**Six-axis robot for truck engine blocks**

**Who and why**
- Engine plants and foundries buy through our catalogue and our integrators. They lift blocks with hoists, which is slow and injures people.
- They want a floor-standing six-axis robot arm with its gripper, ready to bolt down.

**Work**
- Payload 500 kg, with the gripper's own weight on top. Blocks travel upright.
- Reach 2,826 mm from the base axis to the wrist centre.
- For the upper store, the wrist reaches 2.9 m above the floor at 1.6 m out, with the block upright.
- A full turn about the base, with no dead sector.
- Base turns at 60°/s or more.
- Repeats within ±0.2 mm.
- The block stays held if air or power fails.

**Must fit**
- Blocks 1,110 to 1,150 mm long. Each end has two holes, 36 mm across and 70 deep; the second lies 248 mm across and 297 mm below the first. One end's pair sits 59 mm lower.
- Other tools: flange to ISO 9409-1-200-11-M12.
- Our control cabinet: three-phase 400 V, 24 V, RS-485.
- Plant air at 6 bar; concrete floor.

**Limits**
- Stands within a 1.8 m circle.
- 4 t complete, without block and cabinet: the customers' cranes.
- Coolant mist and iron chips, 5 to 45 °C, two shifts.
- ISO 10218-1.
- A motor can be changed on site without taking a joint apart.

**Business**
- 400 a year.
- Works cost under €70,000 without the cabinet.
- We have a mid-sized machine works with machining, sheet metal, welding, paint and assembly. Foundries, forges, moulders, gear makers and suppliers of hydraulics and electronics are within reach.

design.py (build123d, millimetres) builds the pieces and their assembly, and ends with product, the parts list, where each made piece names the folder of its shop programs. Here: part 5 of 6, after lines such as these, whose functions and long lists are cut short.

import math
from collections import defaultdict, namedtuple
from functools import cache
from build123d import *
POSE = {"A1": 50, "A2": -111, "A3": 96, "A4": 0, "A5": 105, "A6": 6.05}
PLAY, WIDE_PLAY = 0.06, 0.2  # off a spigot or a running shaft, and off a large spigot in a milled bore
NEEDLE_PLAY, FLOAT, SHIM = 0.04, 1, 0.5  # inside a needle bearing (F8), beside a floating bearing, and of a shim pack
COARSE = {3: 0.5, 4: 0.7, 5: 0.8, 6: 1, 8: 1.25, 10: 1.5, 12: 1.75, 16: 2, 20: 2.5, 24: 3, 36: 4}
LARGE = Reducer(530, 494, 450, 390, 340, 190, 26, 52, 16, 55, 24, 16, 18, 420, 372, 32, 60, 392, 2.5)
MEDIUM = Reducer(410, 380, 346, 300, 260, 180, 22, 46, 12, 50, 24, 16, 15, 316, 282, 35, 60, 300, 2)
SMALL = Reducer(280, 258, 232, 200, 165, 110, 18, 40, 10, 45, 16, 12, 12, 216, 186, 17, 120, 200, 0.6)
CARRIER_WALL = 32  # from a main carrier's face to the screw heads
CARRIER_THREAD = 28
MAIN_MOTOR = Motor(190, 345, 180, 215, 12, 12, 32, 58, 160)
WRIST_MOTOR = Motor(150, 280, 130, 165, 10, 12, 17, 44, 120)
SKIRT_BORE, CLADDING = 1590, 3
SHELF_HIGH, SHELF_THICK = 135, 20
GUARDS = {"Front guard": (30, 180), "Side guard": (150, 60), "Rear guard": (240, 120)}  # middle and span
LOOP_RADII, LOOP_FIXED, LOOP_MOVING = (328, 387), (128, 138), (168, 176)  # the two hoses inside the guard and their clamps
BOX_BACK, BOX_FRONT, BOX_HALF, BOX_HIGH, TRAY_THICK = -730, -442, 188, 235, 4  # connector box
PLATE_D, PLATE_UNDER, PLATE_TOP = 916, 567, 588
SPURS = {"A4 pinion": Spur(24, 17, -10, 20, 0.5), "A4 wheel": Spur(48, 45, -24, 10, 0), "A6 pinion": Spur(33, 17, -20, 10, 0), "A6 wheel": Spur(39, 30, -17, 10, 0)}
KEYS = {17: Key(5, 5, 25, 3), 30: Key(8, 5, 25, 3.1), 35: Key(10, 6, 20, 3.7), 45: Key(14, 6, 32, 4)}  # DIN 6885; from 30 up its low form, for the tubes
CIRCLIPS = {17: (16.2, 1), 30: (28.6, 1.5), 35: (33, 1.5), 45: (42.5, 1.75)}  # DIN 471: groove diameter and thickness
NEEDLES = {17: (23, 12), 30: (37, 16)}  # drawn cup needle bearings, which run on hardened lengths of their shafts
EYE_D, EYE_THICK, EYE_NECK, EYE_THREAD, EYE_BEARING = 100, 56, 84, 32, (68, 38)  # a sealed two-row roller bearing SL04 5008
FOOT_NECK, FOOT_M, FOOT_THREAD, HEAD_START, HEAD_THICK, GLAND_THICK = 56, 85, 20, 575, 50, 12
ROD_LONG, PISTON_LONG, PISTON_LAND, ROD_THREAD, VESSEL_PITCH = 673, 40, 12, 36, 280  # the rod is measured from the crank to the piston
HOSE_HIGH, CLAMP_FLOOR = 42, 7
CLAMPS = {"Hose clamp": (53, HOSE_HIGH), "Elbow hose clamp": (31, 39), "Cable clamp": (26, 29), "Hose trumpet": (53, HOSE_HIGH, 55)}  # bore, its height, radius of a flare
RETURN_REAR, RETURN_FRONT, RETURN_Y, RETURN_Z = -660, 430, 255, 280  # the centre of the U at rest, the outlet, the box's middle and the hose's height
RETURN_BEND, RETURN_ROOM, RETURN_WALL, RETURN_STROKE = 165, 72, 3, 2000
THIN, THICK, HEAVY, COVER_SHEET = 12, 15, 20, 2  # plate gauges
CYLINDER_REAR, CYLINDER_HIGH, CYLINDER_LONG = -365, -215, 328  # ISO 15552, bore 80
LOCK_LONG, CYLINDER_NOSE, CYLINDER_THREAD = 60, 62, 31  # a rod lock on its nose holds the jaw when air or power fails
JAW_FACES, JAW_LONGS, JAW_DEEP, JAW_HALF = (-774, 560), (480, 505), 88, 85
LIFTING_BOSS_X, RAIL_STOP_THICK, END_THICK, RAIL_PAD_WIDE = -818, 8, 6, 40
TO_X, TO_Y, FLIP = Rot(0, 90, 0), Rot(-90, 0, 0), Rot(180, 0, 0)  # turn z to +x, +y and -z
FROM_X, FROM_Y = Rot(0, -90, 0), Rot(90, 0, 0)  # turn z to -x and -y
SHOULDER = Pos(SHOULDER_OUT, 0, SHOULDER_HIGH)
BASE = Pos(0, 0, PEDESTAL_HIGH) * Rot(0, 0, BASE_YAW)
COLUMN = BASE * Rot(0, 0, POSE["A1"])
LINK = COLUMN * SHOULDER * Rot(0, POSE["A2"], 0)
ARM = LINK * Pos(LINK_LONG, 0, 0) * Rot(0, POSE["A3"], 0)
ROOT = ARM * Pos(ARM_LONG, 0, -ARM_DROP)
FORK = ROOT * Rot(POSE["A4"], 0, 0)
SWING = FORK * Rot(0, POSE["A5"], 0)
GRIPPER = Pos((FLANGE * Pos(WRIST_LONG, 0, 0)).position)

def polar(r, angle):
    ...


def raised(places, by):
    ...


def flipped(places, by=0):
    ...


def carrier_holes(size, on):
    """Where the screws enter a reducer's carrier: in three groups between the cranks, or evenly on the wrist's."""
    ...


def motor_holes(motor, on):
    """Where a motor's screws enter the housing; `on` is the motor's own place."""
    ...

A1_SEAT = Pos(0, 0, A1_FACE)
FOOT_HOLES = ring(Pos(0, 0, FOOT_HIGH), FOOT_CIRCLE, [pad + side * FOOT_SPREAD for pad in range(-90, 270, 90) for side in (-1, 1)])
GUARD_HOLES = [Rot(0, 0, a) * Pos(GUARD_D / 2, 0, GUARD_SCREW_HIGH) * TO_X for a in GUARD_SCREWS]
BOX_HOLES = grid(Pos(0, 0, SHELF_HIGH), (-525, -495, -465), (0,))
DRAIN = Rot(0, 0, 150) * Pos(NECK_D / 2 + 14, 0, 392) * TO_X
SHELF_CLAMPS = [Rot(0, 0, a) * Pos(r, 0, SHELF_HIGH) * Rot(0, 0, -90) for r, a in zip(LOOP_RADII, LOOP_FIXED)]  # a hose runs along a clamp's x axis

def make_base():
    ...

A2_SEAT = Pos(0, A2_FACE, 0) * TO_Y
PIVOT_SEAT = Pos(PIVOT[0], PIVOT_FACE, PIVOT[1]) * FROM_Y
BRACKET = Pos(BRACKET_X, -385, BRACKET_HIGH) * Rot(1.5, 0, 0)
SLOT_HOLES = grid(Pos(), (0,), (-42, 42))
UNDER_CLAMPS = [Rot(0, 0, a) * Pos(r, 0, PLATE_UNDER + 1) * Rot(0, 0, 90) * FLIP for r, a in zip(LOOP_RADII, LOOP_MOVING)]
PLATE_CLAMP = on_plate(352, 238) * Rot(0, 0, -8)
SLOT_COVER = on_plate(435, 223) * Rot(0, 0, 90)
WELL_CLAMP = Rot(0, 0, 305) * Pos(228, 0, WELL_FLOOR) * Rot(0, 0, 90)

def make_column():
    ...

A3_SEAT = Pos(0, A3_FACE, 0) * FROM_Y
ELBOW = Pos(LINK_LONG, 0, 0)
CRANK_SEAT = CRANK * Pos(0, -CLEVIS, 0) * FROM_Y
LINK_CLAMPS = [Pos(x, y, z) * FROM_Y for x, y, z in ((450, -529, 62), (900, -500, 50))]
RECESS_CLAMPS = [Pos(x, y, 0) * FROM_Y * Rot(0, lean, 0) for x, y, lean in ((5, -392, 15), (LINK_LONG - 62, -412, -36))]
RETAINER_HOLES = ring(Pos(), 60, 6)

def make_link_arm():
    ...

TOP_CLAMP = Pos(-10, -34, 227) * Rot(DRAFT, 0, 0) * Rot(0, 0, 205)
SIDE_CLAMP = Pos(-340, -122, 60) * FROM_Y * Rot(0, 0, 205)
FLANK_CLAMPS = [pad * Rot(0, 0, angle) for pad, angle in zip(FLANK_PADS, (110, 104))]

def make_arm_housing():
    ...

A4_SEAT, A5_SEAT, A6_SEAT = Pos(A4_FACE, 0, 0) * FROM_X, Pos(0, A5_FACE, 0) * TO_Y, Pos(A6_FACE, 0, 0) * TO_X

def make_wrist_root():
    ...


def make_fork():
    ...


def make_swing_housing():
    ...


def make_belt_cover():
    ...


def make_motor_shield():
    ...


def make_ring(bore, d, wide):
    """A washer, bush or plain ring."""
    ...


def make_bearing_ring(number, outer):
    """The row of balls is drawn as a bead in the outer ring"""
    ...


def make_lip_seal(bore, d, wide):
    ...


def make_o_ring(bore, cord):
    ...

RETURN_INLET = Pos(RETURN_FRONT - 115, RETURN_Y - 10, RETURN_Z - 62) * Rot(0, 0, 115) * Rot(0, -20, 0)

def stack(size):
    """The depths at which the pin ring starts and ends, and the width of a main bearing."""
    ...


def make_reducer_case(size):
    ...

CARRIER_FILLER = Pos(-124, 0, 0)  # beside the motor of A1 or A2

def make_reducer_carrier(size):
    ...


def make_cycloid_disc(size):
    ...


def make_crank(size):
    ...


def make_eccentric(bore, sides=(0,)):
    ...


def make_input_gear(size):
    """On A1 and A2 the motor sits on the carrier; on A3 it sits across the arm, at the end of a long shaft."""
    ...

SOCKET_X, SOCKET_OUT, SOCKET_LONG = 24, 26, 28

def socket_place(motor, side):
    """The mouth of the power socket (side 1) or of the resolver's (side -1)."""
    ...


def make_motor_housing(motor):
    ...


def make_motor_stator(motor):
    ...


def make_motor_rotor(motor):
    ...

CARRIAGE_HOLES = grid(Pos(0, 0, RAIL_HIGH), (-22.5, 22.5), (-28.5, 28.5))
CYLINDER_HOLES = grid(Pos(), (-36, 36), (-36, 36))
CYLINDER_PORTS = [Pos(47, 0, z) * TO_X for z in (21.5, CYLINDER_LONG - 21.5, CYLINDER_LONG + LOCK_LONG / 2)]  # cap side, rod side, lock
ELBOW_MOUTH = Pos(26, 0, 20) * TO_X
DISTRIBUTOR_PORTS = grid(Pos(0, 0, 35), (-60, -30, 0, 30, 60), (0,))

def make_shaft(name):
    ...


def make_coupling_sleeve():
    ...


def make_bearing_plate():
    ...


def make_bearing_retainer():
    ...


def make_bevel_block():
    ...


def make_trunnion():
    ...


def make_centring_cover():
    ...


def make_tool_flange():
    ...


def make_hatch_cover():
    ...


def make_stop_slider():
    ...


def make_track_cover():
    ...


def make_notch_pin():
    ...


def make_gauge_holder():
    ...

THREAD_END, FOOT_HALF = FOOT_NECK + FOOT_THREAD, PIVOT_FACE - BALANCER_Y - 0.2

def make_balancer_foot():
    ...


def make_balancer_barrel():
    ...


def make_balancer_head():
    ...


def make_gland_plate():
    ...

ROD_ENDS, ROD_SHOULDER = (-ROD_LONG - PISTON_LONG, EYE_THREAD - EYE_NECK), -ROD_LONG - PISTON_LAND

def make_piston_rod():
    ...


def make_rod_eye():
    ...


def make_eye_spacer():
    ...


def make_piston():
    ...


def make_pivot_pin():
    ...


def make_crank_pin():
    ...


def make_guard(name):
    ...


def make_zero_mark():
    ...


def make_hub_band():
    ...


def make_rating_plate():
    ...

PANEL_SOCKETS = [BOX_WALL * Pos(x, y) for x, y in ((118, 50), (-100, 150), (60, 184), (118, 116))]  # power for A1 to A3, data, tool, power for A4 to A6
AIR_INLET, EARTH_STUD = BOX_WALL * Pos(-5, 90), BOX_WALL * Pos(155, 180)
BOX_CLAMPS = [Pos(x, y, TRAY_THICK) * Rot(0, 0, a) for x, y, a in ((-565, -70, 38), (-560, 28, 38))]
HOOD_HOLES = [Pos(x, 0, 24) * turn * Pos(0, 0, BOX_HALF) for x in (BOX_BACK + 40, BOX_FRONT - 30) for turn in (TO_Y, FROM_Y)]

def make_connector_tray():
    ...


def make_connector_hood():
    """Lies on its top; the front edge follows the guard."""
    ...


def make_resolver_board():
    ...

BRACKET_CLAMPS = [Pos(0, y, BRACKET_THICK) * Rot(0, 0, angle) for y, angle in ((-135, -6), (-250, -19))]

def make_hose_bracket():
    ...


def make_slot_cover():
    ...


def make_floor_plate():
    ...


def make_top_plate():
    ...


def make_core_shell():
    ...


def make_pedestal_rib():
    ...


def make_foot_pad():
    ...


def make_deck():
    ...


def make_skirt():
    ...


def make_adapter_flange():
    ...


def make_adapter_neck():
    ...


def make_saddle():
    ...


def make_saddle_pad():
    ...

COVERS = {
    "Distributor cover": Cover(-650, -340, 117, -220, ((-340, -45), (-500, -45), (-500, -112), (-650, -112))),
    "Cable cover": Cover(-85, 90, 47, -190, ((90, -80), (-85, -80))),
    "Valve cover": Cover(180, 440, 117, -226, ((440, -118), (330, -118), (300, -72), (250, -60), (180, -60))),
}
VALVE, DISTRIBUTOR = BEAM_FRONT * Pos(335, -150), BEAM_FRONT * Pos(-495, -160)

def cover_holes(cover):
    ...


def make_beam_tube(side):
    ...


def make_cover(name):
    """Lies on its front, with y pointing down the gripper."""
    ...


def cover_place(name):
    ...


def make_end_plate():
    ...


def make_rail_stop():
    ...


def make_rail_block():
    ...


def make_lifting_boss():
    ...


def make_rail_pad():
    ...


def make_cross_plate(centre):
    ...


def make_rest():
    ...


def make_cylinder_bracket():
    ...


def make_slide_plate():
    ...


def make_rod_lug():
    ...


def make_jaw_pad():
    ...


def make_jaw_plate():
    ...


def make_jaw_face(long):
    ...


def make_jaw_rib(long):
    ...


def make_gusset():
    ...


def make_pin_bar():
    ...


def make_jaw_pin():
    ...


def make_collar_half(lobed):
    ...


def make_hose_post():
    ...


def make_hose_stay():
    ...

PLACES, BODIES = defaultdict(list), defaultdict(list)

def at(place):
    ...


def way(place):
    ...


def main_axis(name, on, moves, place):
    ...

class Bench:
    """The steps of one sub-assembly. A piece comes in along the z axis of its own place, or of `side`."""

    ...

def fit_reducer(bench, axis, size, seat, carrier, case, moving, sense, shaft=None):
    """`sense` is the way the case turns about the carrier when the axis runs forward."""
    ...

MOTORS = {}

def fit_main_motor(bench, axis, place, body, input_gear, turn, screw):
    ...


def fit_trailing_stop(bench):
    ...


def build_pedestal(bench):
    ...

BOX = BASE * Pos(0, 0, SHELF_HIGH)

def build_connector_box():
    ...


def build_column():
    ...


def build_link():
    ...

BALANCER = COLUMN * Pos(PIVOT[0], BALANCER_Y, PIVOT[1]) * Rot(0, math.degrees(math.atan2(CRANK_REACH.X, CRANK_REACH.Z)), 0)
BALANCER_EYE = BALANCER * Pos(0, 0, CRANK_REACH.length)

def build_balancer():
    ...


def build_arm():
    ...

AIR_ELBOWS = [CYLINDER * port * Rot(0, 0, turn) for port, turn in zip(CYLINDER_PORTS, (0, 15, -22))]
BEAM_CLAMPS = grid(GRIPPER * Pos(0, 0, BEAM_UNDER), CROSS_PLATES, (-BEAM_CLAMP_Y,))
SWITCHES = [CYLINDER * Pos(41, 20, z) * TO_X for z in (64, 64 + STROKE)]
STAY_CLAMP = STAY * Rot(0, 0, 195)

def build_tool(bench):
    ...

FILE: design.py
def build_robot():
    bench = Bench("robot")
    main_axis("A1", "base", "column", BASE * A1_SEAT)
    main_axis("A2", "column", "link", LINK * A2_SEAT)
    main_axis("A3", "link", "arm", ARM * A3_SEAT * FLIP)
    main_axis("A4", "arm", "fork", ROOT * A4_SEAT * FLIP)
    main_axis("A5", "fork", "swing", FORK * A5_SEAT)
    main_axis("A6", "swing", "flange", SWING * A6_SEAT)
    build_pedestal(bench)
    bench.fit("Base", "base", BASE)
    bench.fit_all("Foot washer", "base", feet := [BASE * p for p in FOOT_HOLES], 110)
    bench.fit_all("Foot bolt", "base", raised(feet, 4), 170)
    bench.fit("Drain plug", "base", BASE * DRAIN)
    for place in SHELF_CLAMPS:
        bench.hose_clamp("base", BASE * place)
    fit_trailing_stop(bench)
    input_gear = fit_reducer(bench, "A1", LARGE, seat := COLUMN * A1_SEAT, "column", "base", "column", -1)
    bench.take(build_column(), seat, 100)
    bench.screws("M16x55", "column", carrier_holes(LARGE, seat), CARRIER_WALL)
    fit_main_motor(bench, "A1", seat * FLIP, "column", input_gear, -90, "M12x25")
    (link, input_gear), seat = build_link(), COLUMN * SHOULDER * A2_SEAT
    bench.take(link, seat * FLIP, 400)
    bench.screws("M16x55", "column", carrier_holes(LARGE, seat), CARRIER_WALL)
    fit_main_motor(bench, "A2", seat * FLIP, "column", input_gear, 180, "M12x25")
    bench.take(build_arm(), ARM * TO_Y, 200)
    bench.screws("M16x55", "link", carrier_holes(MEDIUM, LINK * ELBOW * A3_SEAT), CARRIER_WALL)
    bench.take(build_balancer(), BALANCER * Rot(0, 10, 0) * FLIP, 300, turn={"at": at(BALANCER_EYE), "axis": way(BALANCER * TO_Y), "angle": 10})
    bench.fit("Pivot pin", "column", COLUMN * PIVOT_SEAT, 190, press="Column-1")
    bench.fit("Crank pin", "link", LINK * CRANK_SEAT, 130)
    bench.screws("M8x20", "link", [LINK * CRANK_SEAT * p for p in RETAINER_HOLES], 7)
    build_tool(bench)
    bench.take(build_connector_box(), BASE * FROM_X, 150)
    for place in raised(BOX_HOLES, TRAY_THICK):
        bench.lead("Screw M8x16", "base", BASE * place, (0, 0, BOX_HIGH + 30), Plane(BASE * FROM_X).z_dir * 500)
    bench.fit("Slot cover", "column", COLUMN * SLOT_COVER, 20)
    bench.screws("M8x16", "column", [COLUMN * SLOT_COVER * p for p in SLOT_HOLES], CLADDING, "Button screw")
    for piece, side in (("Side guard", 90), ("Rear guard", 270), ("Front guard", GUARDS["Front guard"][0])):
        bench.fit(piece, "base", BASE, 600, BASE * Rot(0, 0, side) * TO_X)
    bench.screws("M6x12", "base", [BASE * p for p in GUARD_HOLES], 0, "Button screw")
    bench.fit("Connector hood", "base", BOX * Pos(0, 0, BOX_HIGH) * FLIP, 380, BASE * FROM_X)
    bench.screws("M4x10", "base", [BOX * p for p in HOOD_HOLES], 2, "Button screw")
    for name, cover in COVERS.items():
        bench.fit(name, "flange", GRIPPER * cover_place(name), 130, FROM_Y)
        bench.screws("M5x10", "flange", [GRIPPER * p for p in cover_holes(cover)], COVER_SHEET, "Button screw")
    return bench.steps


ORDER = build_robot()


# ======== Wiring
# Supply rails, all from the controller's cabinet, which also holds the servo drives, the fuses and the stop circuit:
#   400 V, three phases from each drive, 21 A (A1 to A3) and 9.4 A (A4 to A6) at rated torque: panel sockets 1 and 4, a power cable to each motor;
#     each of these sockets has three modules of four 40 A contacts (U, V, W, earth) and one of six 16 A contacts for the brakes; 19 is its frame's earth
#   24 V, 1 A for each holding brake: two more cores of the same cable; the brakes fall in when the stop circuit cuts it
#   24 V, 0.3 A and RS-485: panel socket 2 to the resolver board, and from there a cable to each resolver and thermistor
#   24 V, 1 A: panel socket 3 to the gripper's distributor, and from there to both valve coils and the three switches
#   earth: to the stud of the connector box, and through each motor's housing to column and arm; the link holds only sheathed cables in a sleeve
#   air at 6 bar: from the inlet to the valve, and from there to both ends of the cylinder and to its rod lock;
#     the lock is open only while a coil is on and there is air; otherwise check valves keep the cylinder's pressure and springs clamp its rod

AXES, CONDUIT = tuple(POSE), "conduit 40"
MOTOR_PINS = 1, 2, 6, 3, 4, 5  # U, V, W, earth and brake on a six-pole servo plug, whose third contact leads and is bonded to its shell
LOOP_ARC = 228  # degrees of hose in both legs of the loop that rolls inside the guard; A1 meets its stop before the lower leg is used up
# The motor cables leave the link near the axis of A3, in a sleeve, and cross the elbow behind the tool hose
# The wrist draws the tool hose out of the return unit, whose sprung slide pulls it back
# The cell's program keeps out of the poses in which the gripper meets the arm
RESERVE_LOOP = [(x, RETURN_Y + y, RETURN_Z) for x, y in ((230, 105), (80, RETURN_BEND), (-250, RETURN_BEND), *((RETURN_REAR + u, v) for u, v in (polar(RETURN_BEND, a) for a in range(90, 271, 45))),
                                                         (-250, -RETURN_BEND), (200, -RETURN_BEND), (RETURN_FRONT, -RETURN_BEND))]


def via(frame, *points):
    return [at(frame * Pos(point)) for point in points]


def around(frame, *points):
    """Points given as radius, angle and height."""
    return via(frame, *((*polar(r, a), z) for r, a, z in points))


def copy_at(piece, place):
    return f"{piece}-{[at(p) for p in PLACES[piece]].index(at(place)) + 1}"


def held(place, beyond=0):
    """The hold that the clamp at a place gives, or a loose breakout in line with it."""
    piece = next(piece for piece in CLAMPS if at(place) in map(at, PLACES[piece]))
    return breakout(place, (beyond, 0, CLAMPS[piece][1]), (1, 0, 0), **({} if beyond else {"by": copy_at(piece, place)}))


def breakout(frame, point, along, **words):
    return {"at": at(frame * Pos(point)), "along": way(frame * Location(Plane((0, 0, 0), z_dir=along))), **words}


def end(on, by, place, **words):
    return {"on": on, "by": by, "at": at(place), "out": way(place), "row": way(place * TO_X), **words}


def panel_end(n, pins, **rating):
    return end(f"Panel socket-{n}", f"heavy-duty {pins}", BOX * PANEL_SOCKETS[n - 1] * Pos(0, 0, -8) * FLIP, keyed="by coding pins", **rating)


def cable(kind, d, start, finish, cores, pins=None, far_pins=None):
    """The cores go to pins 1, 2, 3 and on, unless others are given."""
    in_turn = range(1, len(cores) + 1)
    return {"kind": kind, "d": d, "from": start, "to": finish, "cores": [[net, str(a), str(b), colour, amps] for (net, colour, amps), a, b in zip(cores, pins or in_turn, far_pins or in_turn)]}


def signals(*nets, colours=("white", "brown", "green", "yellow", "grey", "pink", "blue", "red", "black")):
    return [(net, colour, 0.1) for net, colour in zip(nets, colours)]


def resolver_nets(n):
    """Pins 1 to 9 of a resolver's socket on the board: four twisted pairs and the screen."""
    return f"EXC{1 if n < 4 else 2}", "GND", f"SIN{n}_P", f"SIN{n}_N", f"COS{n}_P", f"COS{n}_N", f"TEMP{n}", "GND", "EARTH"


def air_hose(start, finish, d=8):
    return {"kind": f"PU hose {d}x{d - 2}", "d": d, "from": start, "to": finish}


def rolling_loop(n):
    r, fixed, moving = LOOP_RADII[n], LOOP_FIXED[n], LOOP_MOVING[n] + POSE["A1"]
    low, high, bend = SHELF_HIGH + HOSE_HIGH, PLATE_UNDER - HOSE_HIGH, (fixed + moving - LOOP_ARC) / 2
    turn = [polar((high - low) / 2, a) for a in range(-90, 91, 45)]
    return around(BASE, (r, (fixed + bend) / 2, low), *((r, bend - math.degrees(u / r), (low + high) / 2 + v) for u, v in turn), *((r, bend + (moving - bend) * k / 6, high) for k in range(1, 6)))


def base_holds(n):
    places = {"box": BOX * BOX_CLAMPS[n], "shelf": BASE * SHELF_CLAMPS[n], "under": COLUMN * UNDER_CLAMPS[n], "bracket": COLUMN * BRACKET * BRACKET_CLAMPS[n]}
    return {name: held(place) for name, place in places.items()}


def covered(cover, *steps):
    return {"via": list(steps), "cover": cover}


def motor_harness():
    stud = BOX * EARTH_STUD * Pos(0, 0, -TRAY_THICK)
    ends = {"power": panel_end(1, 19, amps=40, mm2=6), "wrist power": panel_end(4, 19), "earth": end(copy_at("Screw M8x20", stud), "ring M8", stud * TO_X * Rot(135, 0, 0))}
    holds = {
        **base_holds(0), "plate": held(COLUMN * PLATE_CLAMP), "shoulder": held(LINK * RECESS_CLAMPS[0]), "elbow": held(LINK * RECESS_CLAMPS[1]), "arm": held(ARM * FLANK_CLAMPS[0]),
        "well": held(COLUMN * WELL_CLAMP), "top": held(ARM * TOP_CLAMP), "side": held(ARM * SIDE_CLAMP),
        "board": breakout(BOX, (-680, -5, 62), (0, -1, -0.5)), "box fork": breakout(BOX, (-602, -97, 47), (1, 0.6, 0)),
        "plate fork": held(COLUMN * PLATE_CLAMP, 48), "well fork": breakout(COLUMN, (165, -152, 630), (0.6, 0.8, 0.1)),
        "arm fork": held(ARM * FLANK_CLAMPS[0], 48), "wrist fork": breakout(ARM, (-385, -153, 39), (-1, 0, -0.5)),
    }
    runs = [
        ["power", 65, "box fork"], ["wrist power", 102, "box fork"], ["earth", 200, "box fork"], covered("braid", "board", 170, *via(BOX, (-680, -50, 35), (-650, -95, 30)), "box fork"), ["box fork", 46, "box"],
        covered("conduit 44", "box", 505, "shelf", 1950, *rolling_loop(0), "under", 450, *around(COLUMN, (330, 185, 538), (342, 205, 592), (346, 222, 630)), "plate"),
        covered("tape", "plate", 48, "plate fork"), covered("tape", "arm", 48, "arm fork"),
        covered(CONDUIT, "plate fork", 333, *via(COLUMN, (-20, -470, 644)), "bracket", 835, *via(COLUMN, (291, -530, 665), (480, -520, 770), (520, -480, 920)), "shoulder"),
        covered("sleeve", "shoulder", 1215, *via(LINK, (300, -420, 0), (700, -425, 0), (1080, -415, 0)), "elbow",
                880, *via(ARM, (5, -520, -15), (35, -605, 15), (135, -650, 5), (245, -610, -20), (305, -510, -25), (330, -400, 0), (320, -290, 35), (290, -205, 72)), "arm"),
        covered("braid", "plate fork", 365, *via(COLUMN, (-95, -345, 640), (-55, -300, 639), (-30, -250, 637), (30, -222, 632)), "well", 49, "well fork"),
        ["well fork", 197, *via(COLUMN, (180, -95, 648), (150, -30, 672)), "A1"],
        covered("braid", "well fork", 635, *via(COLUMN, (188, -70, 650), (225, -5, 665), (300, 15, 680), (420, -20, 780), (490, -55, 860)), "A2"),
        covered("braid", "arm fork", 540, *via(ARM, (200, -20, 200), (120, 80, 200), (40, 170, 185), (0, 230, 155)), "A3"),
        covered("braid", "arm fork", 290, *via(ARM, (190, -48, 210), (90, -22, 243)), "top", 425, *via(ARM, (-90, -70, 240), (-180, -110, 205), (-245, -145, 145), (-290, -152, 90)), "side", 50, "wrist fork"),
        ["wrist fork", 172, *via(ARM, (-440, -168, 60)), "A4"], ["wrist fork", 172, *via(ARM, (-440, -155, -25)), "A5"], ["wrist fork", 340, *via(ARM, (-420, -170, -40), (-435, -165, -170)), "A6"],
    ]
    cables = []
    for n, axis in enumerate(AXES, 1):
        motor, place, (housing, *_) = MOTORS[axis]
        socket, plug, section, d, amps = ("power", "M40 6", 6, 14.3, 21) if motor is MAIN_MOTOR else ("wrist power", "M23 6", 1.5, 10, 9.4)
        ends[f"{axis} power"] = end(housing, plug, place * socket_place(motor, 1), keyed="by the length of its branch")
        ends[f"{axis} resolver"] = end(housing, "M17 12", place * socket_place(motor, -1), keyed="by the length of its branch")
        ends[f"X{n}"] = {"board": "Resolver board-1", "ref": f"J{n + 1}", "keyed": "by numbered sleeves"}
        holds[axis] = breakout(place, (0, motor.square / 2 + SOCKET_OUT + 18, (230 if motor is MAIN_MOTOR else 200) - motor.length), (0, 0.4 if motor is MAIN_MOTOR else 0.9, 1))
        runs += [[f"X{n}", (100, 140, 175, 110, 145, 185)[n - 1], "board"], [axis, 92 if motor is MAIN_MOTOR else 88, f"{axis} power"], [axis, 128 if motor is MAIN_MOTOR else 100, f"{axis} resolver"]]
        phases = [(f"{axis}_{phase}", colour, amps) for phase, colour in zip("UVW", ("brown", "black", "grey"))]
        cores = [*phases, ("PE", "green-yellow", 0), (f"{axis}_BRAKE", "red 1 mm2", 1), (f"{axis}_BRAKE_0V", "blue 1 mm2", 1)]
        slot = (n - 1) % 3
        pins = [*range(4 * slot + 1, 4 * slot + 5), 13 + 2 * slot, 14 + 2 * slot]
        cables.append(cable(f"6x{section} screened robot cable 600 V", d, socket, f"{axis} power", cores, pins, MOTOR_PINS))
        cables.append(cable("9x0.14 screened robot cable", 5.4, f"X{n}", f"{axis} resolver", signals(*resolver_nets(n))))
    return {"name": "Motors", "after": "@connector box", "ends": ends, "holds": holds, "runs": runs, "cables": cables, "wires": [["PE", "power.19", "earth.1", "6 mm2 green-yellow"]]}


def data_harness():
    ends = {"socket": panel_end(2, 16), "board": {"board": "Resolver board-1", "ref": "J1"}}
    cables = [cable("4x0.25 screened cable", 5.2, "socket", "board", signals("+24V", "GND", "DATA_A", "DATA_B"))]
    return {"name": "Data", "after": "@connector box", "ends": ends, "runs": [["socket", 185, *via(BOX, (-615, 85, 125), (-645, 60, 80)), "board"]], "cables": cables}


def tool_harness():
    valve = lambda x: GRIPPER * VALVE * Pos(x, 37, 14) * TO_Y
    ends = {
        "socket": panel_end(3, 16), "air": end("Air inlet-1", "fitting", BOX * AIR_INLET * Pos(0, 0, -18) * FLIP),
        **{f"D{n}": end("Distributor-1", "M12 4" if n < 5 else "M12 8", GRIPPER * DISTRIBUTOR * port, keyed="by numbered sleeves") for n, port in enumerate(DISTRIBUTOR_PORTS, 1)},
        **{f"valve {port}": end("Valve-1", "fitting", valve(x)) for port, x in zip("APBL", (-30, -10, 10, 30))}, "coils": end("Valve-1", "lead", valve(-60)),
        **{name: end(f"Air elbow-{n}", "fitting", AIR_ELBOWS[n - 1] * ELBOW_MOUTH) for n, name in enumerate(("cap side", "rod side", "lock"), 1)},
        **{name: end(f"Cylinder switch-{n}", "lead", SWITCHES[n - 1] * Pos(15, 0, 7) * TO_X) for n, name in enumerate(("shut", "open"), 1)},
        "block": end("Proximity switch-1", "lead", PLACES["Proximity switch"][0] * Pos(0, 0, -45) * FLIP),
    }
    holds = {
        **base_holds(1), "link 1": held(LINK * LINK_CLAMPS[0]), "link 2": held(LINK * LINK_CLAMPS[1]), "arm": held(ARM * FLANK_CLAMPS[1]), "stay": held(STAY_CLAMP),
        "return": breakout(ARM * RETURN_INLET, (0, 0, 0), (1, 0, 0), by="Hose return unit-1"),
        "drop": breakout(GRIPPER, (-455, -200, 240), (-0.2, 0.55, -1)), "ports": breakout(GRIPPER, (-500, -140, -78), (0.2, 1, 0)), "beam": breakout(BEAM_CLAMPS[0], (-45, 0, 38), (1, 0, -0.45)),
        "left": held(BEAM_CLAMPS[0]), "middle": held(BEAM_CLAMPS[0], 100), "right": held(BEAM_CLAMPS[1]), "valve": breakout(GRIPPER, (330, -75, -72), (0, -1, 0.6)),
    }
    runs = [
        ["socket", 220, "box"], ["air", 175, "box"],
        covered(CONDUIT, "box", 369, "shelf", 1972, *rolling_loop(1), "under", 925, *around(COLUMN, (390, 190, 550), (398, 205, 615), (420, 222, 655), (520, 250, 650)), "bracket",
                1120, *via(COLUMN, (290, -690, 670), (430, -690, 820), (440, -640, 1030), (360, -585, 1240)), "link 1", 454, "link 2",
                1130, *via(ARM, (-25, -560, -270), (30, -620, -135), (170, -650, -90), (300, -570, -110), (370, -420, -120), (400, -280, -55)), "arm", 450, *via(ARM, (360, -40, 178), (345, 100, 196)), "return",
                3880, *via(ARM, *RESERVE_LOOP, (590, 90, 285), (720, 80, 290), (860, 55, 295), (1040, -15, 275)), *via(GRIPPER, (-200, -290, 505)), "stay"),
        covered("conduit 23", "stay", 245, "drop", 600, *via(GRIPPER, (-515, -120, 10), (-490, -50, -95), (-390, -45, -130)), "beam"),
        ["drop", 690, *via(GRIPPER, (-425, -200, 195), (-300, -195, 215), (-252, -195, 160), (-305, -195, 75), (-411, -200, 7), (-435, -228, -110)), "D5"],
        *([f"D{n}", 175, *via(GRIPPER, (30 * n - 585, -228, -120)), "ports"] for n in range(1, 5)), covered("spiral", "ports", 300, *via(GRIPPER, (-440, -75, -85), (-350, -50, -125)), "beam"),
        ["cap side", 105, "beam"], ["rod side", 400, "beam"], ["lock", 455, "beam"], ["shut", 180, *via(GRIPPER, (-365, -5, -148)), "beam"], ["open", 365, "beam"], ["middle", 175, "block"],
        covered("conduit 21", "beam", 47, "left", 100, "middle", 382, "right", 202, *via(GRIPPER, (320, -35, -140)), "valve"),
        ["valve", 95, "valve A"], ["valve", 90, "valve P"], ["valve", 95, "valve B"], ["valve", 100, "valve L"], ["valve", 110, "coils"],
    ]
    cables = [
        # every four-pin port of the distributor has 24 V on pin 1, 0 V on 3, and its signals on 4 and 2
        cable("8x0.5 robot cable", 8, "socket", "D5", signals("GRIP", "+24V", "SHUT", "OPEN", "BLOCK", "RELEASE", "0V")),
        cable("3x0.34 cable", 4.5, "D1", "coils", signals("GRIP", "RELEASE", "0V", colours=("black", "white", "blue")), (4, 2, 3)),
        *(cable("3x0.14 cable", 3, f"D{n}", name, signals("+24V", name.upper(), "0V", colours=("brown", "black", "blue")), (1, 4, 3)) for n, name in enumerate(("shut", "open", "block"), 2)),
        air_hose("air", "valve P"), air_hose("valve A", "cap side"), air_hose("valve B", "rod side"), air_hose("valve L", "lock", 4),
    ]
    return {"name": "Tool", "after": "@connector box", "ends": ends, "holds": holds, "runs": runs, "cables": cables}


HARNESSES = [motor_harness(), data_harness(), tool_harness()]


# ======== List of pieces

IRON, CAST_ALLOY, ALLOY = "ductile iron", "aluminium A356", "aluminium 6061-T6"
MILD, WELDABLE, SHEET, TOUGH = "mild steel S235", "structural steel S355", "steel DC01", "alloy steel 42CrMo4"
ORANGE, WHITE, BLACKENED = "#e2581a paint", "#e8e6e2 paint", "blackened steel"
RUBBER, NYLON = {"finish": "black rubber", "material": "rubber NBR"}, {"finish": "black plastic", "material": "PA6"}
# The ratings of reducers and motors are what these units must be bought to, estimated from their sizes
LARGE_UNIT = "two-stage cycloidal reducer 530, ratio 300, 12 kN m rated, 30 peak, with seal and main bearings for 40 kN m of tilt, 70 for a moment"
MEDIUM_UNIT = "two-stage cycloidal reducer 410 with wide discs, ratio 301, 12 kN m rated, 24 peak, with seal and main bearings for 15 kN m of tilt"
SMALL_UNIT = "hollow cycloidal reducer 280, ratio 120, 4 kN m rated, 8.75 peak, with seal and taper roller main bearings for 7 kN m of tilt"
MAIN_MOTOR_UNIT = "AC servo motor 190, 9 kW, 48 N m, 150 N m peak, 3,500 rpm at most, 400 V, with 24 V brake and resolver"
WRIST_MOTOR_UNIT = "AC servo motor 150, 4.5 kW, 22 N m, 60 N m peak, 3,500 rpm at most, 400 V, with 24 V brake and resolver"
DRIVE_SHAFT_UNIT = "drive shaft 22 x 691 with two plunging tripod joints on needle rollers, greased and booted, bores 17 with keyway, 100 N m, 4,000 rpm"
RAIL_UNIT = "profile rail and carriage 25, flanged, 540 long, 26.5 kN"
CYLINDER_UNIT = "pneumatic profile cylinder, bore 80, stroke 200, 3 kN at 6 bar, with a spring-applied, air-released rod lock of 7.5 kN"


def made(name, material, finish, **words):
    return name, {"folder": name.lower().replace(" ", "_"), "material": material, "finish": finish, **words}


def bought(name, what, finish="steel", material="steel", **words):
    return name, {"bought": what, "finish": finish, "material": material, **words}


def threads(places, d, depth, pitch=None, male=False):
    return [{"male": male, "d": d, "pitch": pitch or COARSE[d], "from": at(p), "to": at(p * Pos(0, 0, -depth))} for p in places]


def stud(d, length, pitch=None):
    return threads([Pos()], d, length, pitch, True)


def carrier_threads(size):
    return threads(carrier_holes(size, Pos()), size.carrier_m, CARRIER_THREAD)


def true_hole(place):
    return {"at": at(place), "size": "H7", "position": 0.03}


def drive(axis, rated, peak, speed, **words):
    _, stator, *_, rotor = MOTORS[axis][2]
    return {"joint": axis, "by": [stator, rotor], "rated": rated, "peak": peak, "speed": speed, "brake": True, **words}


PIECES = dict([
    # castings
    made("Base", IRON, ORANGE),
    made("Column", IRON, ORANGE),
    made("Link arm", IRON, ORANGE),
    made("Arm housing", CAST_ALLOY, ORANGE),
    made("Wrist root", CAST_ALLOY, ORANGE),
    made("Fork", CAST_ALLOY, ORANGE),
    made("Swing housing", CAST_ALLOY, ORANGE),
    made("Belt cover", CAST_ALLOY, ORANGE),
    made("Motor shield", CAST_ALLOY, "black paint"),
    # wrist train
    made("A4 tube", TOUGH, "steel"),
    made("A6 tube", TOUGH, "steel"),
    made("A5 shaft", TOUGH, "steel"),
    made("A4 input shaft", TOUGH, "steel"),
    made("A6 input shaft", TOUGH, "steel"),
    made("A5 cross shaft", TOUGH, "steel"),
    made("A6 cross shaft", TOUGH, "steel"),
    made("Pitch tube", TOUGH, "steel"),
    made("Pitch shaft", TOUGH, "steel"),
    made("A6 shaft", TOUGH, "steel"),
    made("Connecting shaft", TOUGH, "steel"),
    made("Coupling sleeve", TOUGH, BLACKENED),
    made("Bearing plate", ALLOY, "aluminium"),
    made("Bevel block", ALLOY, "aluminium"),
    made("Trunnion", TOUGH, "steel"),
    made("Centring cover", ALLOY, ORANGE),
    made("Tool flange", TOUGH, BLACKENED),
    made("Hatch cover", ALLOY, ORANGE),
    made("Bearing retainer", MILD, BLACKENED),
    # trailing stop and mastering gauges
    made("Stop slider", TOUGH, BLACKENED),
    made("Track cover", MILD, BLACKENED),
    made("Notch pin", TOUGH, "steel"),
    made("Gauge holder", MILD, BLACKENED),
    # counterbalance
    made("Balancer foot", WELDABLE, "black paint", threads=threads([Pos(0, 0, THREAD_END)], 85, FOOT_THREAD - 4, 2, True)),
    made("Balancer barrel", WELDABLE, "black paint", threads=threads([Pos(0, 0, THREAD_END)], 85, FOOT_THREAD, 2)),
    made("Balancer head", WELDABLE, "black paint"),

    made("Gland plate", "cast iron", BLACKENED),
    made("Piston rod", TOUGH, "chrome", threads=threads([Pos(0, 0, ROD_SHOULDER - 4)], ROD_THREAD, PISTON_LONG - PISTON_LAND - 4, 2, True) + threads([Pos(0, 0, ROD_ENDS[1])], ROD_THREAD, EYE_THREAD - 4, 2, True)),
    made("Rod eye", WELDABLE, "black paint"),
    made("Eye spacer", MILD, BLACKENED),
    made("Piston", "cast iron", "steel", threads=threads([FLIP], ROD_THREAD, PISTON_LONG - PISTON_LAND, 2)),
    made("Pivot pin", TOUGH, BLACKENED),
    made("Crank pin", TOUGH, "steel"),
    # sheet metal and board of the base
    made("Front guard", SHEET, "black paint"),
    made("Side guard", SHEET, "black paint"),
    made("Rear guard", SHEET, "black paint"),
    made("Zero mark", SHEET, WHITE),
    made("Hub band", MILD, ORANGE),
    made("Rating plate", SHEET, "grey paint"),
    made("Connector tray", MILD, "black paint"),
    made("Connector hood", SHEET, "black paint"),
    made("Resolver board", "FR4", "green plastic"),
    made("Hose bracket", MILD, WHITE),
    made("Slot cover", SHEET, ORANGE),
    # pedestal
    made("Floor plate", MILD, WHITE),
    made("Top plate", MILD, WHITE),
    made("Core shell", MILD, WHITE),
    made("Pedestal rib", MILD, WHITE),
    made("Foot pad", MILD, WHITE),
    made("Deck", SHEET, WHITE),
    made("Skirt", SHEET, WHITE),
    # gripper
    made("Adapter flange", MILD, WHITE),
    made("Adapter neck", MILD, WHITE),
    made("Saddle", MILD, WHITE),
    made("Saddle pad", MILD, WHITE),
    made("Front tube", MILD, WHITE),
    made("Rear tube", MILD, WHITE),
    made("End plate", MILD, WHITE),
    made("Rail stop", MILD, WHITE),
    made("Lifting boss", MILD, WHITE),
    made("Rail pad", MILD, WHITE),
    made("Rail block", MILD, WHITE),
    made("Cross plate", MILD, WHITE),
    made("Centre plate", MILD, WHITE),
    made("Cylinder bracket", MILD, WHITE),
    made("Slide plate", MILD, WHITE),
    made("Rod lug", MILD, WHITE),
    made("Jaw pad", MILD, WHITE),
    made("Jaw plate", MILD, WHITE),
    made("Sliding jaw face", MILD, WHITE),
    made("Fixed jaw face", MILD, WHITE),
    made("Sliding jaw rib", MILD, WHITE),
    made("Fixed jaw rib", MILD, WHITE),
    made("Gusset", MILD, WHITE),
    made("Pin bar", MILD, WHITE),
    made("Jaw pin", TOUGH, "steel"),
    made("Rest", "acetal (POM)", "white plastic"),
    made("Distributor cover", SHEET, WHITE),
    made("Cable cover", SHEET, WHITE),
    made("Valve cover", SHEET, WHITE),
    made("Post collar", MILD, "black paint"),
    made("Plain collar", MILD, "black paint"),
    made("Hose post", MILD, "black paint"),
    made("Hose stay", MILD, "chrome"),
    # reducers
    bought("Large reducer case", LARGE_UNIT, ORANGE, grams=47000),
    bought("Large reducer carrier", LARGE_UNIT, BLACKENED, grams=86000, threads=carrier_threads(LARGE) + threads(motor_holes(MAIN_MOTOR, FLIP), MAIN_MOTOR.m, 18) + threads([CARRIER_FILLER], 18, 14, 1.5)),
    bought("Large reducer disc", LARGE_UNIT, grams=23000),
    bought("Large reducer crank", LARGE_UNIT, grams=6000),
    bought("Large reducer input gear", LARGE_UNIT, grams=1500),
    bought("Large reducer bearing", LARGE_UNIT, grams=7200),
    bought("Large reducer seal", LARGE_UNIT, **RUBBER),
    bought("Large reducer O-ring", LARGE_UNIT, **RUBBER),
    bought("Elbow reducer case", MEDIUM_UNIT, ORANGE, grams=30300),
    bought("Elbow reducer carrier", MEDIUM_UNIT, BLACKENED, grams=45000, threads=carrier_threads(MEDIUM)),
    bought("Elbow reducer disc", MEDIUM_UNIT, grams=14100),
    bought("Elbow reducer crank", MEDIUM_UNIT, grams=3850),
    bought("Elbow reducer input gear", MEDIUM_UNIT, grams=2500),
    bought("Elbow reducer bearing", MEDIUM_UNIT, grams=3100),
    bought("Elbow reducer seal", MEDIUM_UNIT, **RUBBER),
    bought("Elbow reducer O-ring", MEDIUM_UNIT, **RUBBER),
    bought("Wrist reducer case", SMALL_UNIT, ORANGE, grams=9100),
    bought("Wrist reducer carrier", SMALL_UNIT, BLACKENED, grams=15500, threads=carrier_threads(SMALL)),
    bought("Wrist reducer disc", SMALL_UNIT, grams=3000),
    bought("Wrist reducer eccentric 45", SMALL_UNIT, grams=1300),
    bought("Wrist reducer eccentric 30", SMALL_UNIT, grams=2000),
    bought("Wrist reducer eccentric 17", SMALL_UNIT, grams=2400),
    bought("Wrist reducer bearing", SMALL_UNIT, grams=1400),
    bought("Wrist reducer seal", SMALL_UNIT, **RUBBER),
    bought("Wrist reducer O-ring", SMALL_UNIT, **RUBBER),
    # motors
    bought("Main motor housing", MAIN_MOTOR_UNIT, "black paint", ALLOY, grams=11900),
    bought("Main motor stator", MAIN_MOTOR_UNIT, "copper", grams=20400),
    bought("Main motor rotor", MAIN_MOTOR_UNIT, grams=12800),
    bought("Main motor brake", MAIN_MOTOR_UNIT, BLACKENED, grams=2800),
    bought("Main motor resolver", MAIN_MOTOR_UNIT, "copper"),
    bought("Main motor bearing", MAIN_MOTOR_UNIT),
    bought("Wrist motor housing", WRIST_MOTOR_UNIT, "black paint", ALLOY, grams=5450),
    bought("Wrist motor stator", WRIST_MOTOR_UNIT, "copper", grams=7400),
    bought("Wrist motor rotor", WRIST_MOTOR_UNIT, grams=3900),
    bought("Wrist motor brake", WRIST_MOTOR_UNIT, BLACKENED, grams=1500),
    bought("Wrist motor resolver", WRIST_MOTOR_UNIT, "copper"),
    bought("Wrist motor bearing", WRIST_MOTOR_UNIT),
    # transmission parts
    bought("Needle bearing 17", "drawn cup needle bearing HK1712, 17 x 23 x 12"),
    bought("Needle bearing 30", "drawn cup needle bearing HK3016, 30 x 37 x 16"),
    bought("Bearing 6204 inner ring", "BEARING 6204"),
    bought("Bearing 6204 outer ring", "BEARING 6204"),
    bought("Bearing 6007 inner ring", "ball bearing 6007-2RS"),
    bought("Bearing 6007 outer ring", "ball bearing 6007-2RS"),
    bought("Bearing 6203 inner ring", "BEARING 6203"),
    bought("Bearing 6203 outer ring", "BEARING 6203"),
    bought("Bearing 6006 inner ring", "ball bearing 6006-2RS"),
    bought("Bearing 6006 outer ring", "ball bearing 6006-2RS"),
    bought("Bearing 6306 inner ring", "ball bearing 6306-2RS NR, with snap ring"),
    bought("Bearing 6306 outer ring", "ball bearing 6306-2RS NR, with snap ring"),
    bought("Bearing 61907 inner ring", "ball bearing 61907-2RS"),
    bought("Bearing 61907 outer ring", "ball bearing 61907-2RS"),
    bought("Bearing 61916 inner ring", "ball bearing 61916-2RS"),
    bought("Bearing 61916 outer ring", "ball bearing 61916-2RS"),
    *(bought(f"Mitre gear {d}", f"spiral mitre bevel gear, module 3, 22 teeth, case hardened and lapped in pairs, bore {d} with keyway") for d in (17, 30)),
    *(bought(name, f"spur gear, module 2, {gear.teeth} teeth, 20 wide, case hardened and ground, bore {gear.bore} with keyway") for name, gear in SPURS.items()),
    bought("A5 cross pulley", "timing pulley HTD 8M, 26 teeth, 20 mm belt, bore 17", BLACKENED),
    bought("A6 cross pulley", "timing pulley HTD 8M, 36 teeth, 20 mm belt, bore 17", BLACKENED),
    bought("A5 pitch pulley", "timing pulley HTD 8M, 48 teeth, 20 mm belt, bore 17 with two keyways", BLACKENED),
    bought("A6 pitch pulley", "timing pulley HTD 8M, 36 teeth, 20 mm belt, bore 35", BLACKENED),
    bought("A5 belt", "timing belt round-tooth 8 mm, 20 wide, aramid cords, endless, 760 long, 95 teeth", **RUBBER, flexible=True),
    bought("A6 belt", "timing belt round-tooth 8 mm, 20 wide, aramid cords, endless, 896 long, 112 teeth", **RUBBER, flexible=True),
    bought("Joint hub", DRIVE_SHAFT_UNIT, BLACKENED),
    bought("Joint shaft", DRIVE_SHAFT_UNIT),
    bought("Joint boot", DRIVE_SHAFT_UNIT, **RUBBER),
    bought("Key 17", "parallel key DIN6885 A 5 x 5 x 25, steel C45"),
    *(bought(f"Key {d}", "low feather key DIN 6885-3, {} x {} x {}, steel C45".format(*KEYS[d])) for d in (30, 35, 45)),
    *(bought(f"Circlip {d}", f"retaining clip for a {d} shaft, {thick} thick", BLACKENED, "spring steel", flexible=True) for d, (_, thick) in CIRCLIPS.items()),
    bought("Bore circlip", "retaining clip for a 40 bore, 1.75 thick", BLACKENED, "spring steel", flexible=True),
    bought("Shim 17", "pack of shim rings 17 x 24, 0.5 in all"),
    bought("Shim 30", "pack of shim rings 30 x 40, 0.5 in all"),
    bought("A5 belt roller", "eccentric tension roller 50 x 24, throw 10, for an M10 screw"),
    bought("A6 belt roller", "eccentric tension roller 50 x 24, throw 10, for an M10 screw"),
    bought("Input shaft seal", "rotary shaft seal 17 x 40 x 7, type A, nbr", **RUBBER),
    bought("Cross shaft seal", "rotary shaft seal 20 x 47 x 7, type A, nbr", **RUBBER),
    bought("Sealing ring 17", "shaft sealing ring G 17 x 23 x 3, NBR", **RUBBER),
    bought("Sealing ring 30", "shaft sealing ring G 30 x 37 x 4, NBR", **RUBBER),
    bought("A4 tube seal", "rotary shaft seal 45 x 62 x 8, type A, nbr", **RUBBER),
    bought("A3 shaft seal", "rotary shaft seal for the elbow, 35 x 55 x 7, NBR", **RUBBER),
    bought("Hatch O-ring", "ORING 84.5x3", **RUBBER),
    # fittings
    bought("Gauge cartridge", "mastering gauge cartridge M12x1 with sprung feeler and cap", threads=stud(12, 7, 1)),
    bought("Oil plug", "taper screw plug DIN906 M18x1.5, steel, hexagon socket 8", threads=stud(18, 10, 1.5)),
    bought("Drain plug", "taper screw plug DIN906 M22x1.5, steel, hexagon socket 10", threads=stud(22, 10, 1.5)),
    bought("Vent plug", "gearbox filler plug M18x1.5 with relief valve", ORANGE, threads=stud(18, 10, 1.5)),
    bought("Buffer", "polyurethane stop buffer 60 x 36 x 35, 95 Shore A, between a steel foot for one M8 screw and a steel striking plate", "black rubber", "polyurethane rubber"),
    bought("Track buffer", "cellular polyurethane buffer 60 x 60", "black rubber", "polyurethane rubber"),
    bought("Hose return unit", f"spring return unit for conduit 53, stroke {RETURN_STROKE}, with a sprung slide, 40 N at rest to 150 N, for four M8 screws", "black paint", ALLOY),
    bought("Hose trumpet", "conduit clamp 53 with bend-relief trumpet, hinged, for one M8 screw", **NYLON),
    bought("Hose clamp", "conduit clamp 53, hinged, for one M8 screw", **NYLON),
    bought("Elbow hose clamp", "cable clamp 31, hinged, for one M8 screw", **NYLON),
    bought("Cable clamp", "conduit clamp 26, hinged, for one M8 screw", **NYLON),
    bought("Accumulator", "diaphragm accumulator 2 l, 330 bar, nitrogen, M22x1.5", "black paint", threads=stud(22, 14, 1.5)),
    bought("Pressure gauge", "pressure gauge 63, 0 to 400 bar, on a filling coupling M18x1.5", grams=240, threads=stud(18, 12, 1.5)),
    bought("Bursting plug", "bursting disc plug M18x1.5, 300 bar", "brass", threads=stud(18, 10, 1.5)),
    bought("Bellows", "rubber bellows 46 x 62, 60 to 530 long", **RUBBER),
    bought("Rod seal", "hydraulic rod seal 45 x 55 x 7, polyurethane u-cup, 400 bar", **RUBBER),
    bought("Piston seal", "compact piston seal for bore 80, NBR, 400 bar", **RUBBER),
    bought("Rod bush", "wrapped composite bush 45 x 50 x 30", "bronze"),
    bought("Rod O-ring", "ORING 40x3", **RUBBER),
    bought("Eye bearing", "sealed two-row full complement roller bearing SL04 5008, 40 x 68 x 38, 79 kN"),
    bought("Eye nipple", "straight cone lubricating nipple M6", threads=stud(6, 5.5)),
    bought("Pivot bush", "wrapped composite bush 65 x 70 x 50", "bronze"),
    bought("Panel socket", "heavy-duty bulkhead socket 16 B with a frame for four contact modules, 500 V", "aluminium", ALLOY),
    bought("Air inlet", "push-in bulkhead fitting M16x1, 8 mm tube", threads=stud(16, 18, 1)),
    bought("Standoff", "STANDOFF M4x10"),
    # units of the gripper
    bought("Rail", RAIL_UNIT, grams=1730),
    bought("Carriage", RAIL_UNIT, grams=590, threads=threads(CARRIAGE_HOLES, 8, 14)),
    bought("Cylinder body", CYLINDER_UNIT, "aluminium", ALLOY, grams=4600, threads=threads(flipped(CYLINDER_HOLES), 10, 16) + threads(CYLINDER_PORTS, 16.66, 12, 1.337)),
    bought("Cylinder rod", CYLINDER_UNIT, "chrome", grams=1520, threads=threads([Pos(0, 0, CYLINDER_LONG + CYLINDER_NOSE + CYLINDER_THREAD)], 20, CYLINDER_THREAD, 1.5, True)),
    bought("Cylinder switch", "cylinder slot switch, PNP, 24 V, with lead and clamping clip", **NYLON),
    bought("Air elbow", "brass swivel elbow with exhaust throttle and push-in port, G3/8", threads=stud(16.66, 9, 1.337)),
    bought("Shock absorber", "hydraulic shock absorber M16x1.5, stroke 8, with lock nut", threads=stud(16, RAIL_STOP_THICK, 1.5)),
    bought("Valve", "pneumatic solenoid valve 5/3, push-in ports, 24 V DC, vented middle, with piloted check valves and a shuttle valve for a rod lock", "#2f7fd0 paint", ALLOY, grams=520),
    bought("Distributor", "sensor and actuator distributor, 4 x M12 with two signals each, 24 V", **NYLON),
    bought("Proximity switch", "photoelectric proximity switch M18x1, background suppression, 30 to 300 mm, PNP, 24 V, with lead", threads=stud(18, 45, 1)),
    bought("Swivel clamp", "swivel cross clamp 30 x 30 with pinch bolts", "black paint", ALLOY),
    # fasteners
    bought("Foot bolt", "ISO4017 M24x70"),
    bought("Foot washer", "ISO7089 M24"),
    bought("Dowel", "ISO2338 12x24"),
    bought("Carrier dowel", "ISO2338 12x40"),
    bought("Diamond pin", "diamond locating pin 12 m6 x 40, hardened and ground"),
    bought("Carrier washer", "ISO7089 M12"),
    bought("Nut M8", "ISO4032 M8"),
    bought("Nut M16", "ISO4032 M16"),
    bought("Rod nut", "ISO4035 M20x1.5"),
    *(bought(name, ("ISO7380 " if "Button" in name else "ISO4762 ") + name.split()[-1]) for name in PLACES if "crew M" in name),
])

if __name__ == "__main__":
    assembly = Compound(children=[
        *[place * make_base() for place in PLACES["Base"]],  # Base
        *[place * make_column() for place in PLACES["Column"]],  # Column
        *[place * make_link_arm() for place in PLACES["Link arm"]],  # Link arm
        *[place * make_arm_housing() for place in PLACES["Arm housing"]],  # Arm housing
        *[place * make_wrist_root() for place in PLACES["Wrist root"]],  # Wrist root
        *[place * make_fork() for place in PLACES["Fork"]],  # Fork
        *[place * make_swing_housing() for place in PLACES["Swing housing"]],  # Swing housing
        *[place * make_belt_cover() for place in PLACES["Belt cover"]],  # Belt cover
        *[place * make_motor_shield() for place in PLACES["Motor shield"]],  # Motor shield
        *[place * make_shaft("A4 tube") for place in PLACES["A4 tube"]],  # A4 tube
        *[place * make_shaft("A6 tube") for place in PLACES["A6 tube"]],  # A6 tube
        *[place * make_shaft("A5 shaft") for place in PLACES["A5 shaft"]],  # A5 shaft
        *[place * make_shaft("A4 input shaft") for place in PLACES["A4 input shaft"]],  # A4 input shaft
        *[place * make_shaft("A6 input shaft") for place in PLACES["A6 input shaft"]],  # A6 input shaft
        *[place * make_shaft("A5 cross shaft") for place in PLACES["A5 cross shaft"]],  # A5 cross shaft
        *[place * make_shaft("A6 cross shaft") for place in PLACES["A6 cross shaft"]],  # A6 cross shaft
        *[place * make_shaft("Pitch tube") for place in PLACES["Pitch tube"]],  # Pitch tube
        *[place * make_shaft("Pitch shaft") for place in PLACES["Pitch shaft"]],  # Pitch shaft
        *[place * make_shaft("A6 shaft") for place in PLACES["A6 shaft"]],  # A6 shaft
        *[place * make_shaft("Connecting shaft") for place in PLACES["Connecting shaft"]],  # Connecting shaft
        *[place * make_coupling_sleeve() for place in PLACES["Coupling sleeve"]],  # Coupling sleeve
        *[place * make_bearing_plate() for place in PLACES["Bearing plate"]],  # Bearing plate
        *[place * make_bevel_block() for place in PLACES["Bevel block"]],  # Bevel block
        *[place * make_trunnion() for place in PLACES["Trunnion"]],  # Trunnion
        *[place * make_centring_cover() for place in PLACES["Centring cover"]],  # Centring cover
        *[place * make_tool_flange() for place in PLACES["Tool flange"]],  # Tool flange
        *[place * make_hatch_cover() for place in PLACES["Hatch cover"]],  # Hatch cover
        *[place * make_bearing_retainer() for place in PLACES["Bearing retainer"]],  # Bearing retainer
        *[place * make_stop_slider() for place in PLACES["Stop slider"]],  # Stop slider
        *[place * make_track_cover() for place in PLACES["Track cover"]],  # Track cover
        *[place * make_notch_pin() for place in PLACES["Notch pin"]],  # Notch pin
        *[place * make_gauge_holder() for place in PLACES["Gauge holder"]],  # Gauge holder
        *[place * make_balancer_foot() for place in PLACES["Balancer foot"]],  # Balancer foot
        *[place * make_balancer_barrel() for place in PLACES["Balancer barrel"]],  # Balancer barrel
        *[place * make_balancer_head() for place in PLACES["Balancer head"]],  # Balancer head
        *[place * make_gland_plate() for place in PLACES["Gland plate"]],  # Gland plate
        *[place * make_piston_rod() for place in PLACES["Piston rod"]],  # Piston rod
        *[place * make_rod_eye() for place in PLACES["Rod eye"]],  # Rod eye
        *[place * make_eye_spacer() for place in PLACES["Eye spacer"]],  # Eye spacer
        *[place * make_piston() for place in PLACES["Piston"]],  # Piston
        *[place * make_pivot_pin() for place in PLACES["Pivot pin"]],  # Pivot pin
        *[place * make_crank_pin() for place in PLACES["Crank pin"]],  # Crank pin
        *[place * make_guard("Front guard") for place in PLACES["Front guard"]],  # Front guard
        *[place * make_guard("Side guard") for place in PLACES["Side guard"]],  # Side guard
        *[place * make_guard("Rear guard") for place in PLACES["Rear guard"]],  # Rear guard
        *[place * make_zero_mark() for place in PLACES["Zero mark"]],  # Zero mark
        *[place * make_hub_band() for place in PLACES["Hub band"]],  # Hub band
        *[place * make_rating_plate() for place in PLACES["Rating plate"]],  # Rating plate
        *[place * make_connector_tray() for place in PLACES["Connector tray"]],  # Connector tray
        *[place * make_connector_hood() for place in PLACES["Connector hood"]],  # Connector hood
        *[place * make_resolver_board() for place in PLACES["Resolver board"]],  # Resolver board
        *[place * make_hose_bracket() for place in PLACES["Hose bracket"]],  # Hose bracket
        *[place * make_slot_cover() for place in PLACES["Slot cover"]],  # Slot cover
        *[place * make_floor_plate() for place in PLACES["Floor plate"]],  # Floor plate
        *[place * make_top_plate() for place in PLACES["Top plate"]],  # Top plate
        *[place * make_core_shell() for place in PLACES["Core shell"]],  # Core shell
        *[place * make_pedestal_rib() for place in PLACES["Pedestal rib"]],  # Pedestal rib
        *[place * make_foot_pad() for place in PLACES["Foot pad"]],  # Foot pad
        *[place * make_deck() for place in PLACES["Deck"]],  # Deck
        *[place * make_skirt() for place in PLACES["Skirt"]],  # Skirt
        *[place * make_adapter_flange() for place in PLACES["Adapter flange"]],  # Adapter flange
        *[place * make_adapter_neck() for place in PLACES["Adapter neck"]],  # Adapter neck
        *[place * make_saddle() for place in PLACES["Saddle"]],  # Saddle
        *[place * make_saddle_pad() for place in PLACES["Saddle pad"]],  # Saddle pad
        *[place * make_beam_tube(-1) for place in PLACES["Front tube"]],  # Front tube
        *[place * make_beam_tube(1) for place in PLACES["Rear tube"]],  # Rear tube
        *[place * make_end_plate() for place in PLACES["End plate"]],  # End plate
        *[place * make_rail_stop() for place in PLACES["Rail stop"]],  # Rail stop
        *[place * make_lifting_boss() for place in PLACES["Lifting boss"]],  # Lifting boss
        *[place * make_rail_pad() for place in PLACES["Rail pad"]],  # Rail pad
        *[place * make_rail_block() for place in PLACES["Rail block"]],  # Rail block
        *[place * make_cross_plate(False) for place in PLACES["Cross plate"]],  # Cross plate
        *[place * make_cross_plate(True) for place in PLACES["Centre plate"]],  # Centre plate
        *[place * make_cylinder_bracket() for place in PLACES["Cylinder bracket"]],  # Cylinder bracket
        *[place * make_slide_plate() for place in PLACES["Slide plate"]],  # Slide plate
        *[place * make_rod_lug() for place in PLACES["Rod lug"]],  # Rod lug
        *[place * make_jaw_pad() for place in PLACES["Jaw pad"]],  # Jaw pad
        *[place * make_jaw_plate() for place in PLACES["Jaw plate"]],  # Jaw plate
        *[place * make_jaw_face(JAW_LONGS[0]) for place in PLACES["Sliding jaw face"]],  # Sliding jaw face
        *[place * make_jaw_face(JAW_LONGS[1]) for place in PLACES["Fixed jaw face"]],  # Fixed jaw face
        *[place * make_jaw_rib(JAW_LONGS[0]) for place in PLACES["Sliding jaw rib"]],  # Sliding jaw rib
        *[place * make_jaw_rib(JAW_LONGS[1]) for place in PLACES["Fixed jaw rib"]],  # Fixed jaw rib
        *[place * make_gusset() for place in PLACES["Gusset"]],  # Gusset
        *[place * make_pin_bar() for place in PLACES["Pin bar"]],  # Pin bar
        *[place * make_jaw_pin() for place in PLACES["Jaw pin"]],  # Jaw pin
        *[place * make_rest() for place in PLACES["Rest"]],  # Rest
        *[place * make_cover("Distributor cover") for place in PLACES["Distributor cover"]],  # Distributor cover
        *[place * make_cover("Cable cover") for place in PLACES["Cable cover"]],  # Cable cover
        *[place * make_cover("Valve cover") for place in PLACES["Valve cover"]],  # Valve cover
        *[place * make_collar_half(True) for place in PLACES["Post collar"]],  # Post collar
        *[place * make_collar_half(False) for place in PLACES["Plain collar"]],  # Plain collar
        *[place * make_hose_post() for place in PLACES["Hose post"]],  # Hose post
        *[place * make_hose_stay() for place in PLACES["Hose stay"]],  # Hose stay
        *[place * make_reducer_case(LARGE) for place in PLACES["Large reducer case"]],  # Large reducer case
        *[place * make_reducer_carrier(LARGE) for place in PLACES["Large reducer carrier"]],  # Large reducer carrier
        *[place * make_cycloid_disc(LARGE) for place in PLACES["Large reducer disc"]],  # Large reducer disc
        *[place * make_crank(LARGE) for place in PLACES["Large reducer crank"]],  # Large reducer crank
        *[place * make_input_gear(LARGE) for place in PLACES["Large reducer input gear"]],  # Large reducer input gear
        *[place * make_ring(LARGE.journal + PLAY, LARGE.race, stack(LARGE)[2]) for place in PLACES["Large reducer bearing"]],  # Large reducer bearing
        *[place * make_lip_seal(LARGE.carrier - PLAY, LARGE.race, 12) for place in PLACES["Large reducer seal"]],  # Large reducer seal
        *[place * make_o_ring(LARGE.body - 7.2, 4) for place in PLACES["Large reducer O-ring"]],  # Large reducer O-ring
        *[place * make_reducer_case(MEDIUM) for place in PLACES["Elbow reducer case"]],  # Elbow reducer case
        *[place * make_reducer_carrier(MEDIUM) for place in PLACES["Elbow reducer carrier"]],  # Elbow reducer carrier
        *[place * make_cycloid_disc(MEDIUM) for place in PLACES["Elbow reducer disc"]],  # Elbow reducer disc
        *[place * make_crank(MEDIUM) for place in PLACES["Elbow reducer crank"]],  # Elbow reducer crank
        *[place * make_input_gear(MEDIUM) for place in PLACES["Elbow reducer input gear"]],  # Elbow reducer input gear
        *[place * make_ring(MEDIUM.journal + PLAY, MEDIUM.race, stack(MEDIUM)[2]) for place in PLACES["Elbow reducer bearing"]],  # Elbow reducer bearing
        *[place * make_lip_seal(MEDIUM.carrier - PLAY, MEDIUM.race, 12) for place in PLACES["Elbow reducer seal"]],  # Elbow reducer seal
        *[place * make_o_ring(MEDIUM.body - 7.2, 4) for place in PLACES["Elbow reducer O-ring"]],  # Elbow reducer O-ring
        *[place * make_reducer_case(SMALL) for place in PLACES["Wrist reducer case"]],  # Wrist reducer case
        *[place * make_reducer_carrier(SMALL) for place in PLACES["Wrist reducer carrier"]],  # Wrist reducer carrier
        *[place * make_cycloid_disc(SMALL) for place in PLACES["Wrist reducer disc"]],  # Wrist reducer disc
        *[place * make_eccentric(45) for place in PLACES["Wrist reducer eccentric 45"]],  # Wrist reducer eccentric 45
        *[place * make_eccentric(30) for place in PLACES["Wrist reducer eccentric 30"]],  # Wrist reducer eccentric 30
        *[place * make_eccentric(17, (0, 180)) for place in PLACES["Wrist reducer eccentric 17"]],  # Wrist reducer eccentric 17
        *[place * make_ring(SMALL.journal + PLAY, SMALL.race, stack(SMALL)[2]) for place in PLACES["Wrist reducer bearing"]],  # Wrist reducer bearing
        *[place * make_lip_seal(SMALL.carrier - PLAY, SMALL.race, 12) for place in PLACES["Wrist reducer seal"]],  # Wrist reducer seal
        *[place * make_o_ring(SMALL.body - 7.2, 4) for place in PLACES["Wrist reducer O-ring"]],  # Wrist reducer O-ring
        *[place * make_motor_housing(MAIN_MOTOR) for place in PLACES["Main motor housing"]],  # Main motor housing
        *[place * make_motor_stator(MAIN_MOTOR) for place in PLACES["Main motor stator"]],  # Main motor stator
        *[place * make_motor_rotor(MAIN_MOTOR) for place in PLACES["Main motor rotor"]],  # Main motor rotor
        *[place * make_ring(2 * MAIN_MOTOR.shaft + 8, MAIN_MOTOR.stator, 28) for place in PLACES["Main motor brake"]],  # Main motor brake
        *[place * make_ring(MAIN_MOTOR.shaft + 4, 2 * MAIN_MOTOR.shaft + 8, 22) for place in PLACES["Main motor resolver"]],  # Main motor resolver
        *[place * make_ring(MAIN_MOTOR.shaft + 3, 2 * MAIN_MOTOR.shaft + 8, 16) for place in PLACES["Main motor bearing"]],  # Main motor bearing
        *[place * make_motor_housing(WRIST_MOTOR) for place in PLACES["Wrist motor housing"]],  # Wrist motor housing
        *[place * make_motor_stator(WRIST_MOTOR) for place in PLACES["Wrist motor stator"]],  # Wrist motor stator
        *[place * make_motor_rotor(WRIST_MOTOR) for place in PLACES["Wrist motor rotor"]],  # Wrist motor rotor
        *[place * make_ring(2 * WRIST_MOTOR.shaft + 8, WRIST_MOTOR.stator, 28) for place in PLACES["Wrist motor brake"]],  # Wrist motor brake
        *[place * make_ring(WRIST_MOTOR.shaft + 4, 2 * WRIST_MOTOR.shaft + 8, 22) for place in PLACES["Wrist motor resolver"]],  # Wrist motor resolver
        *[place * make_ring(WRIST_MOTOR.shaft + 3, 2 * WRIST_MOTOR.shaft + 8, 16) for place in PLACES["Wrist motor bearing"]],  # Wrist motor bearing
        *[place * make_ring(17 + NEEDLE_PLAY, *NEEDLES[17]) for place in PLACES["Needle bearing 17"]],  # Needle bearing 17
        *[place * make_ring(30 + NEEDLE_PLAY, *NEEDLES[30]) for place in PLACES["Needle bearing 30"]],  # Needle bearing 30
        *[place * make_bearing_ring(6204, False) for place in PLACES["Bearing 6204 inner ring"]],  # Bearing 6204 inner ring
        *[place * make_bearing_ring(6204, True) for place in PLACES["Bearing 6204 outer ring"]],  # Bearing 6204 outer ring
        *[place * make_bearing_ring(6007, False) for place in PLACES["Bearing 6007 inner ring"]],  # Bearing 6007 inner ring
        *[place * make_bearing_ring(6007, True) for place in PLACES["Bearing 6007 outer ring"]],  # Bearing 6007 outer ring
        *[place * make_bearing_ring(6203, False) for place in PLACES["Bearing 6203 inner ring"]],  # Bearing 6203 inner ring
        *[place * make_bearing_ring(6203, True) for place in PLACES["Bearing 6203 outer ring"]],  # Bearing 6203 outer ring
        *[place * make_bearing_ring(6006, False) for place in PLACES["Bearing 6006 inner ring"]],  # Bearing 6006 inner ring
        *[place * make_bearing_ring(6006, True) for place in PLACES["Bearing 6006 outer ring"]],  # Bearing 6006 outer ring
        *[place * make_bearing_ring(6306, False) for place in PLACES["Bearing 6306 inner ring"]],  # Bearing 6306 inner ring
        *[place * make_bearing_ring(6306, True) for place in PLACES["Bearing 6306 outer ring"]],  # Bearing 6306 outer ring
        *[place * make_bearing_ring(61907, False) for place in PLACES["Bearing 61907 inner ring"]],  # Bearing 61907 inner ring
        *[place * make_bearing_ring(61907, True) for place in PLACES["Bearing 61907 outer ring"]],  # Bearing 61907 outer ring
        *[place * make_bearing_ring(61916, False) for place in PLACES["Bearing 61916 inner ring"]],  # Bearing 61916 inner ring
        *[place * make_bearing_ring(61916, True) for place in PLACES["Bearing 61916 outer ring"]],  # Bearing 61916 outer ring
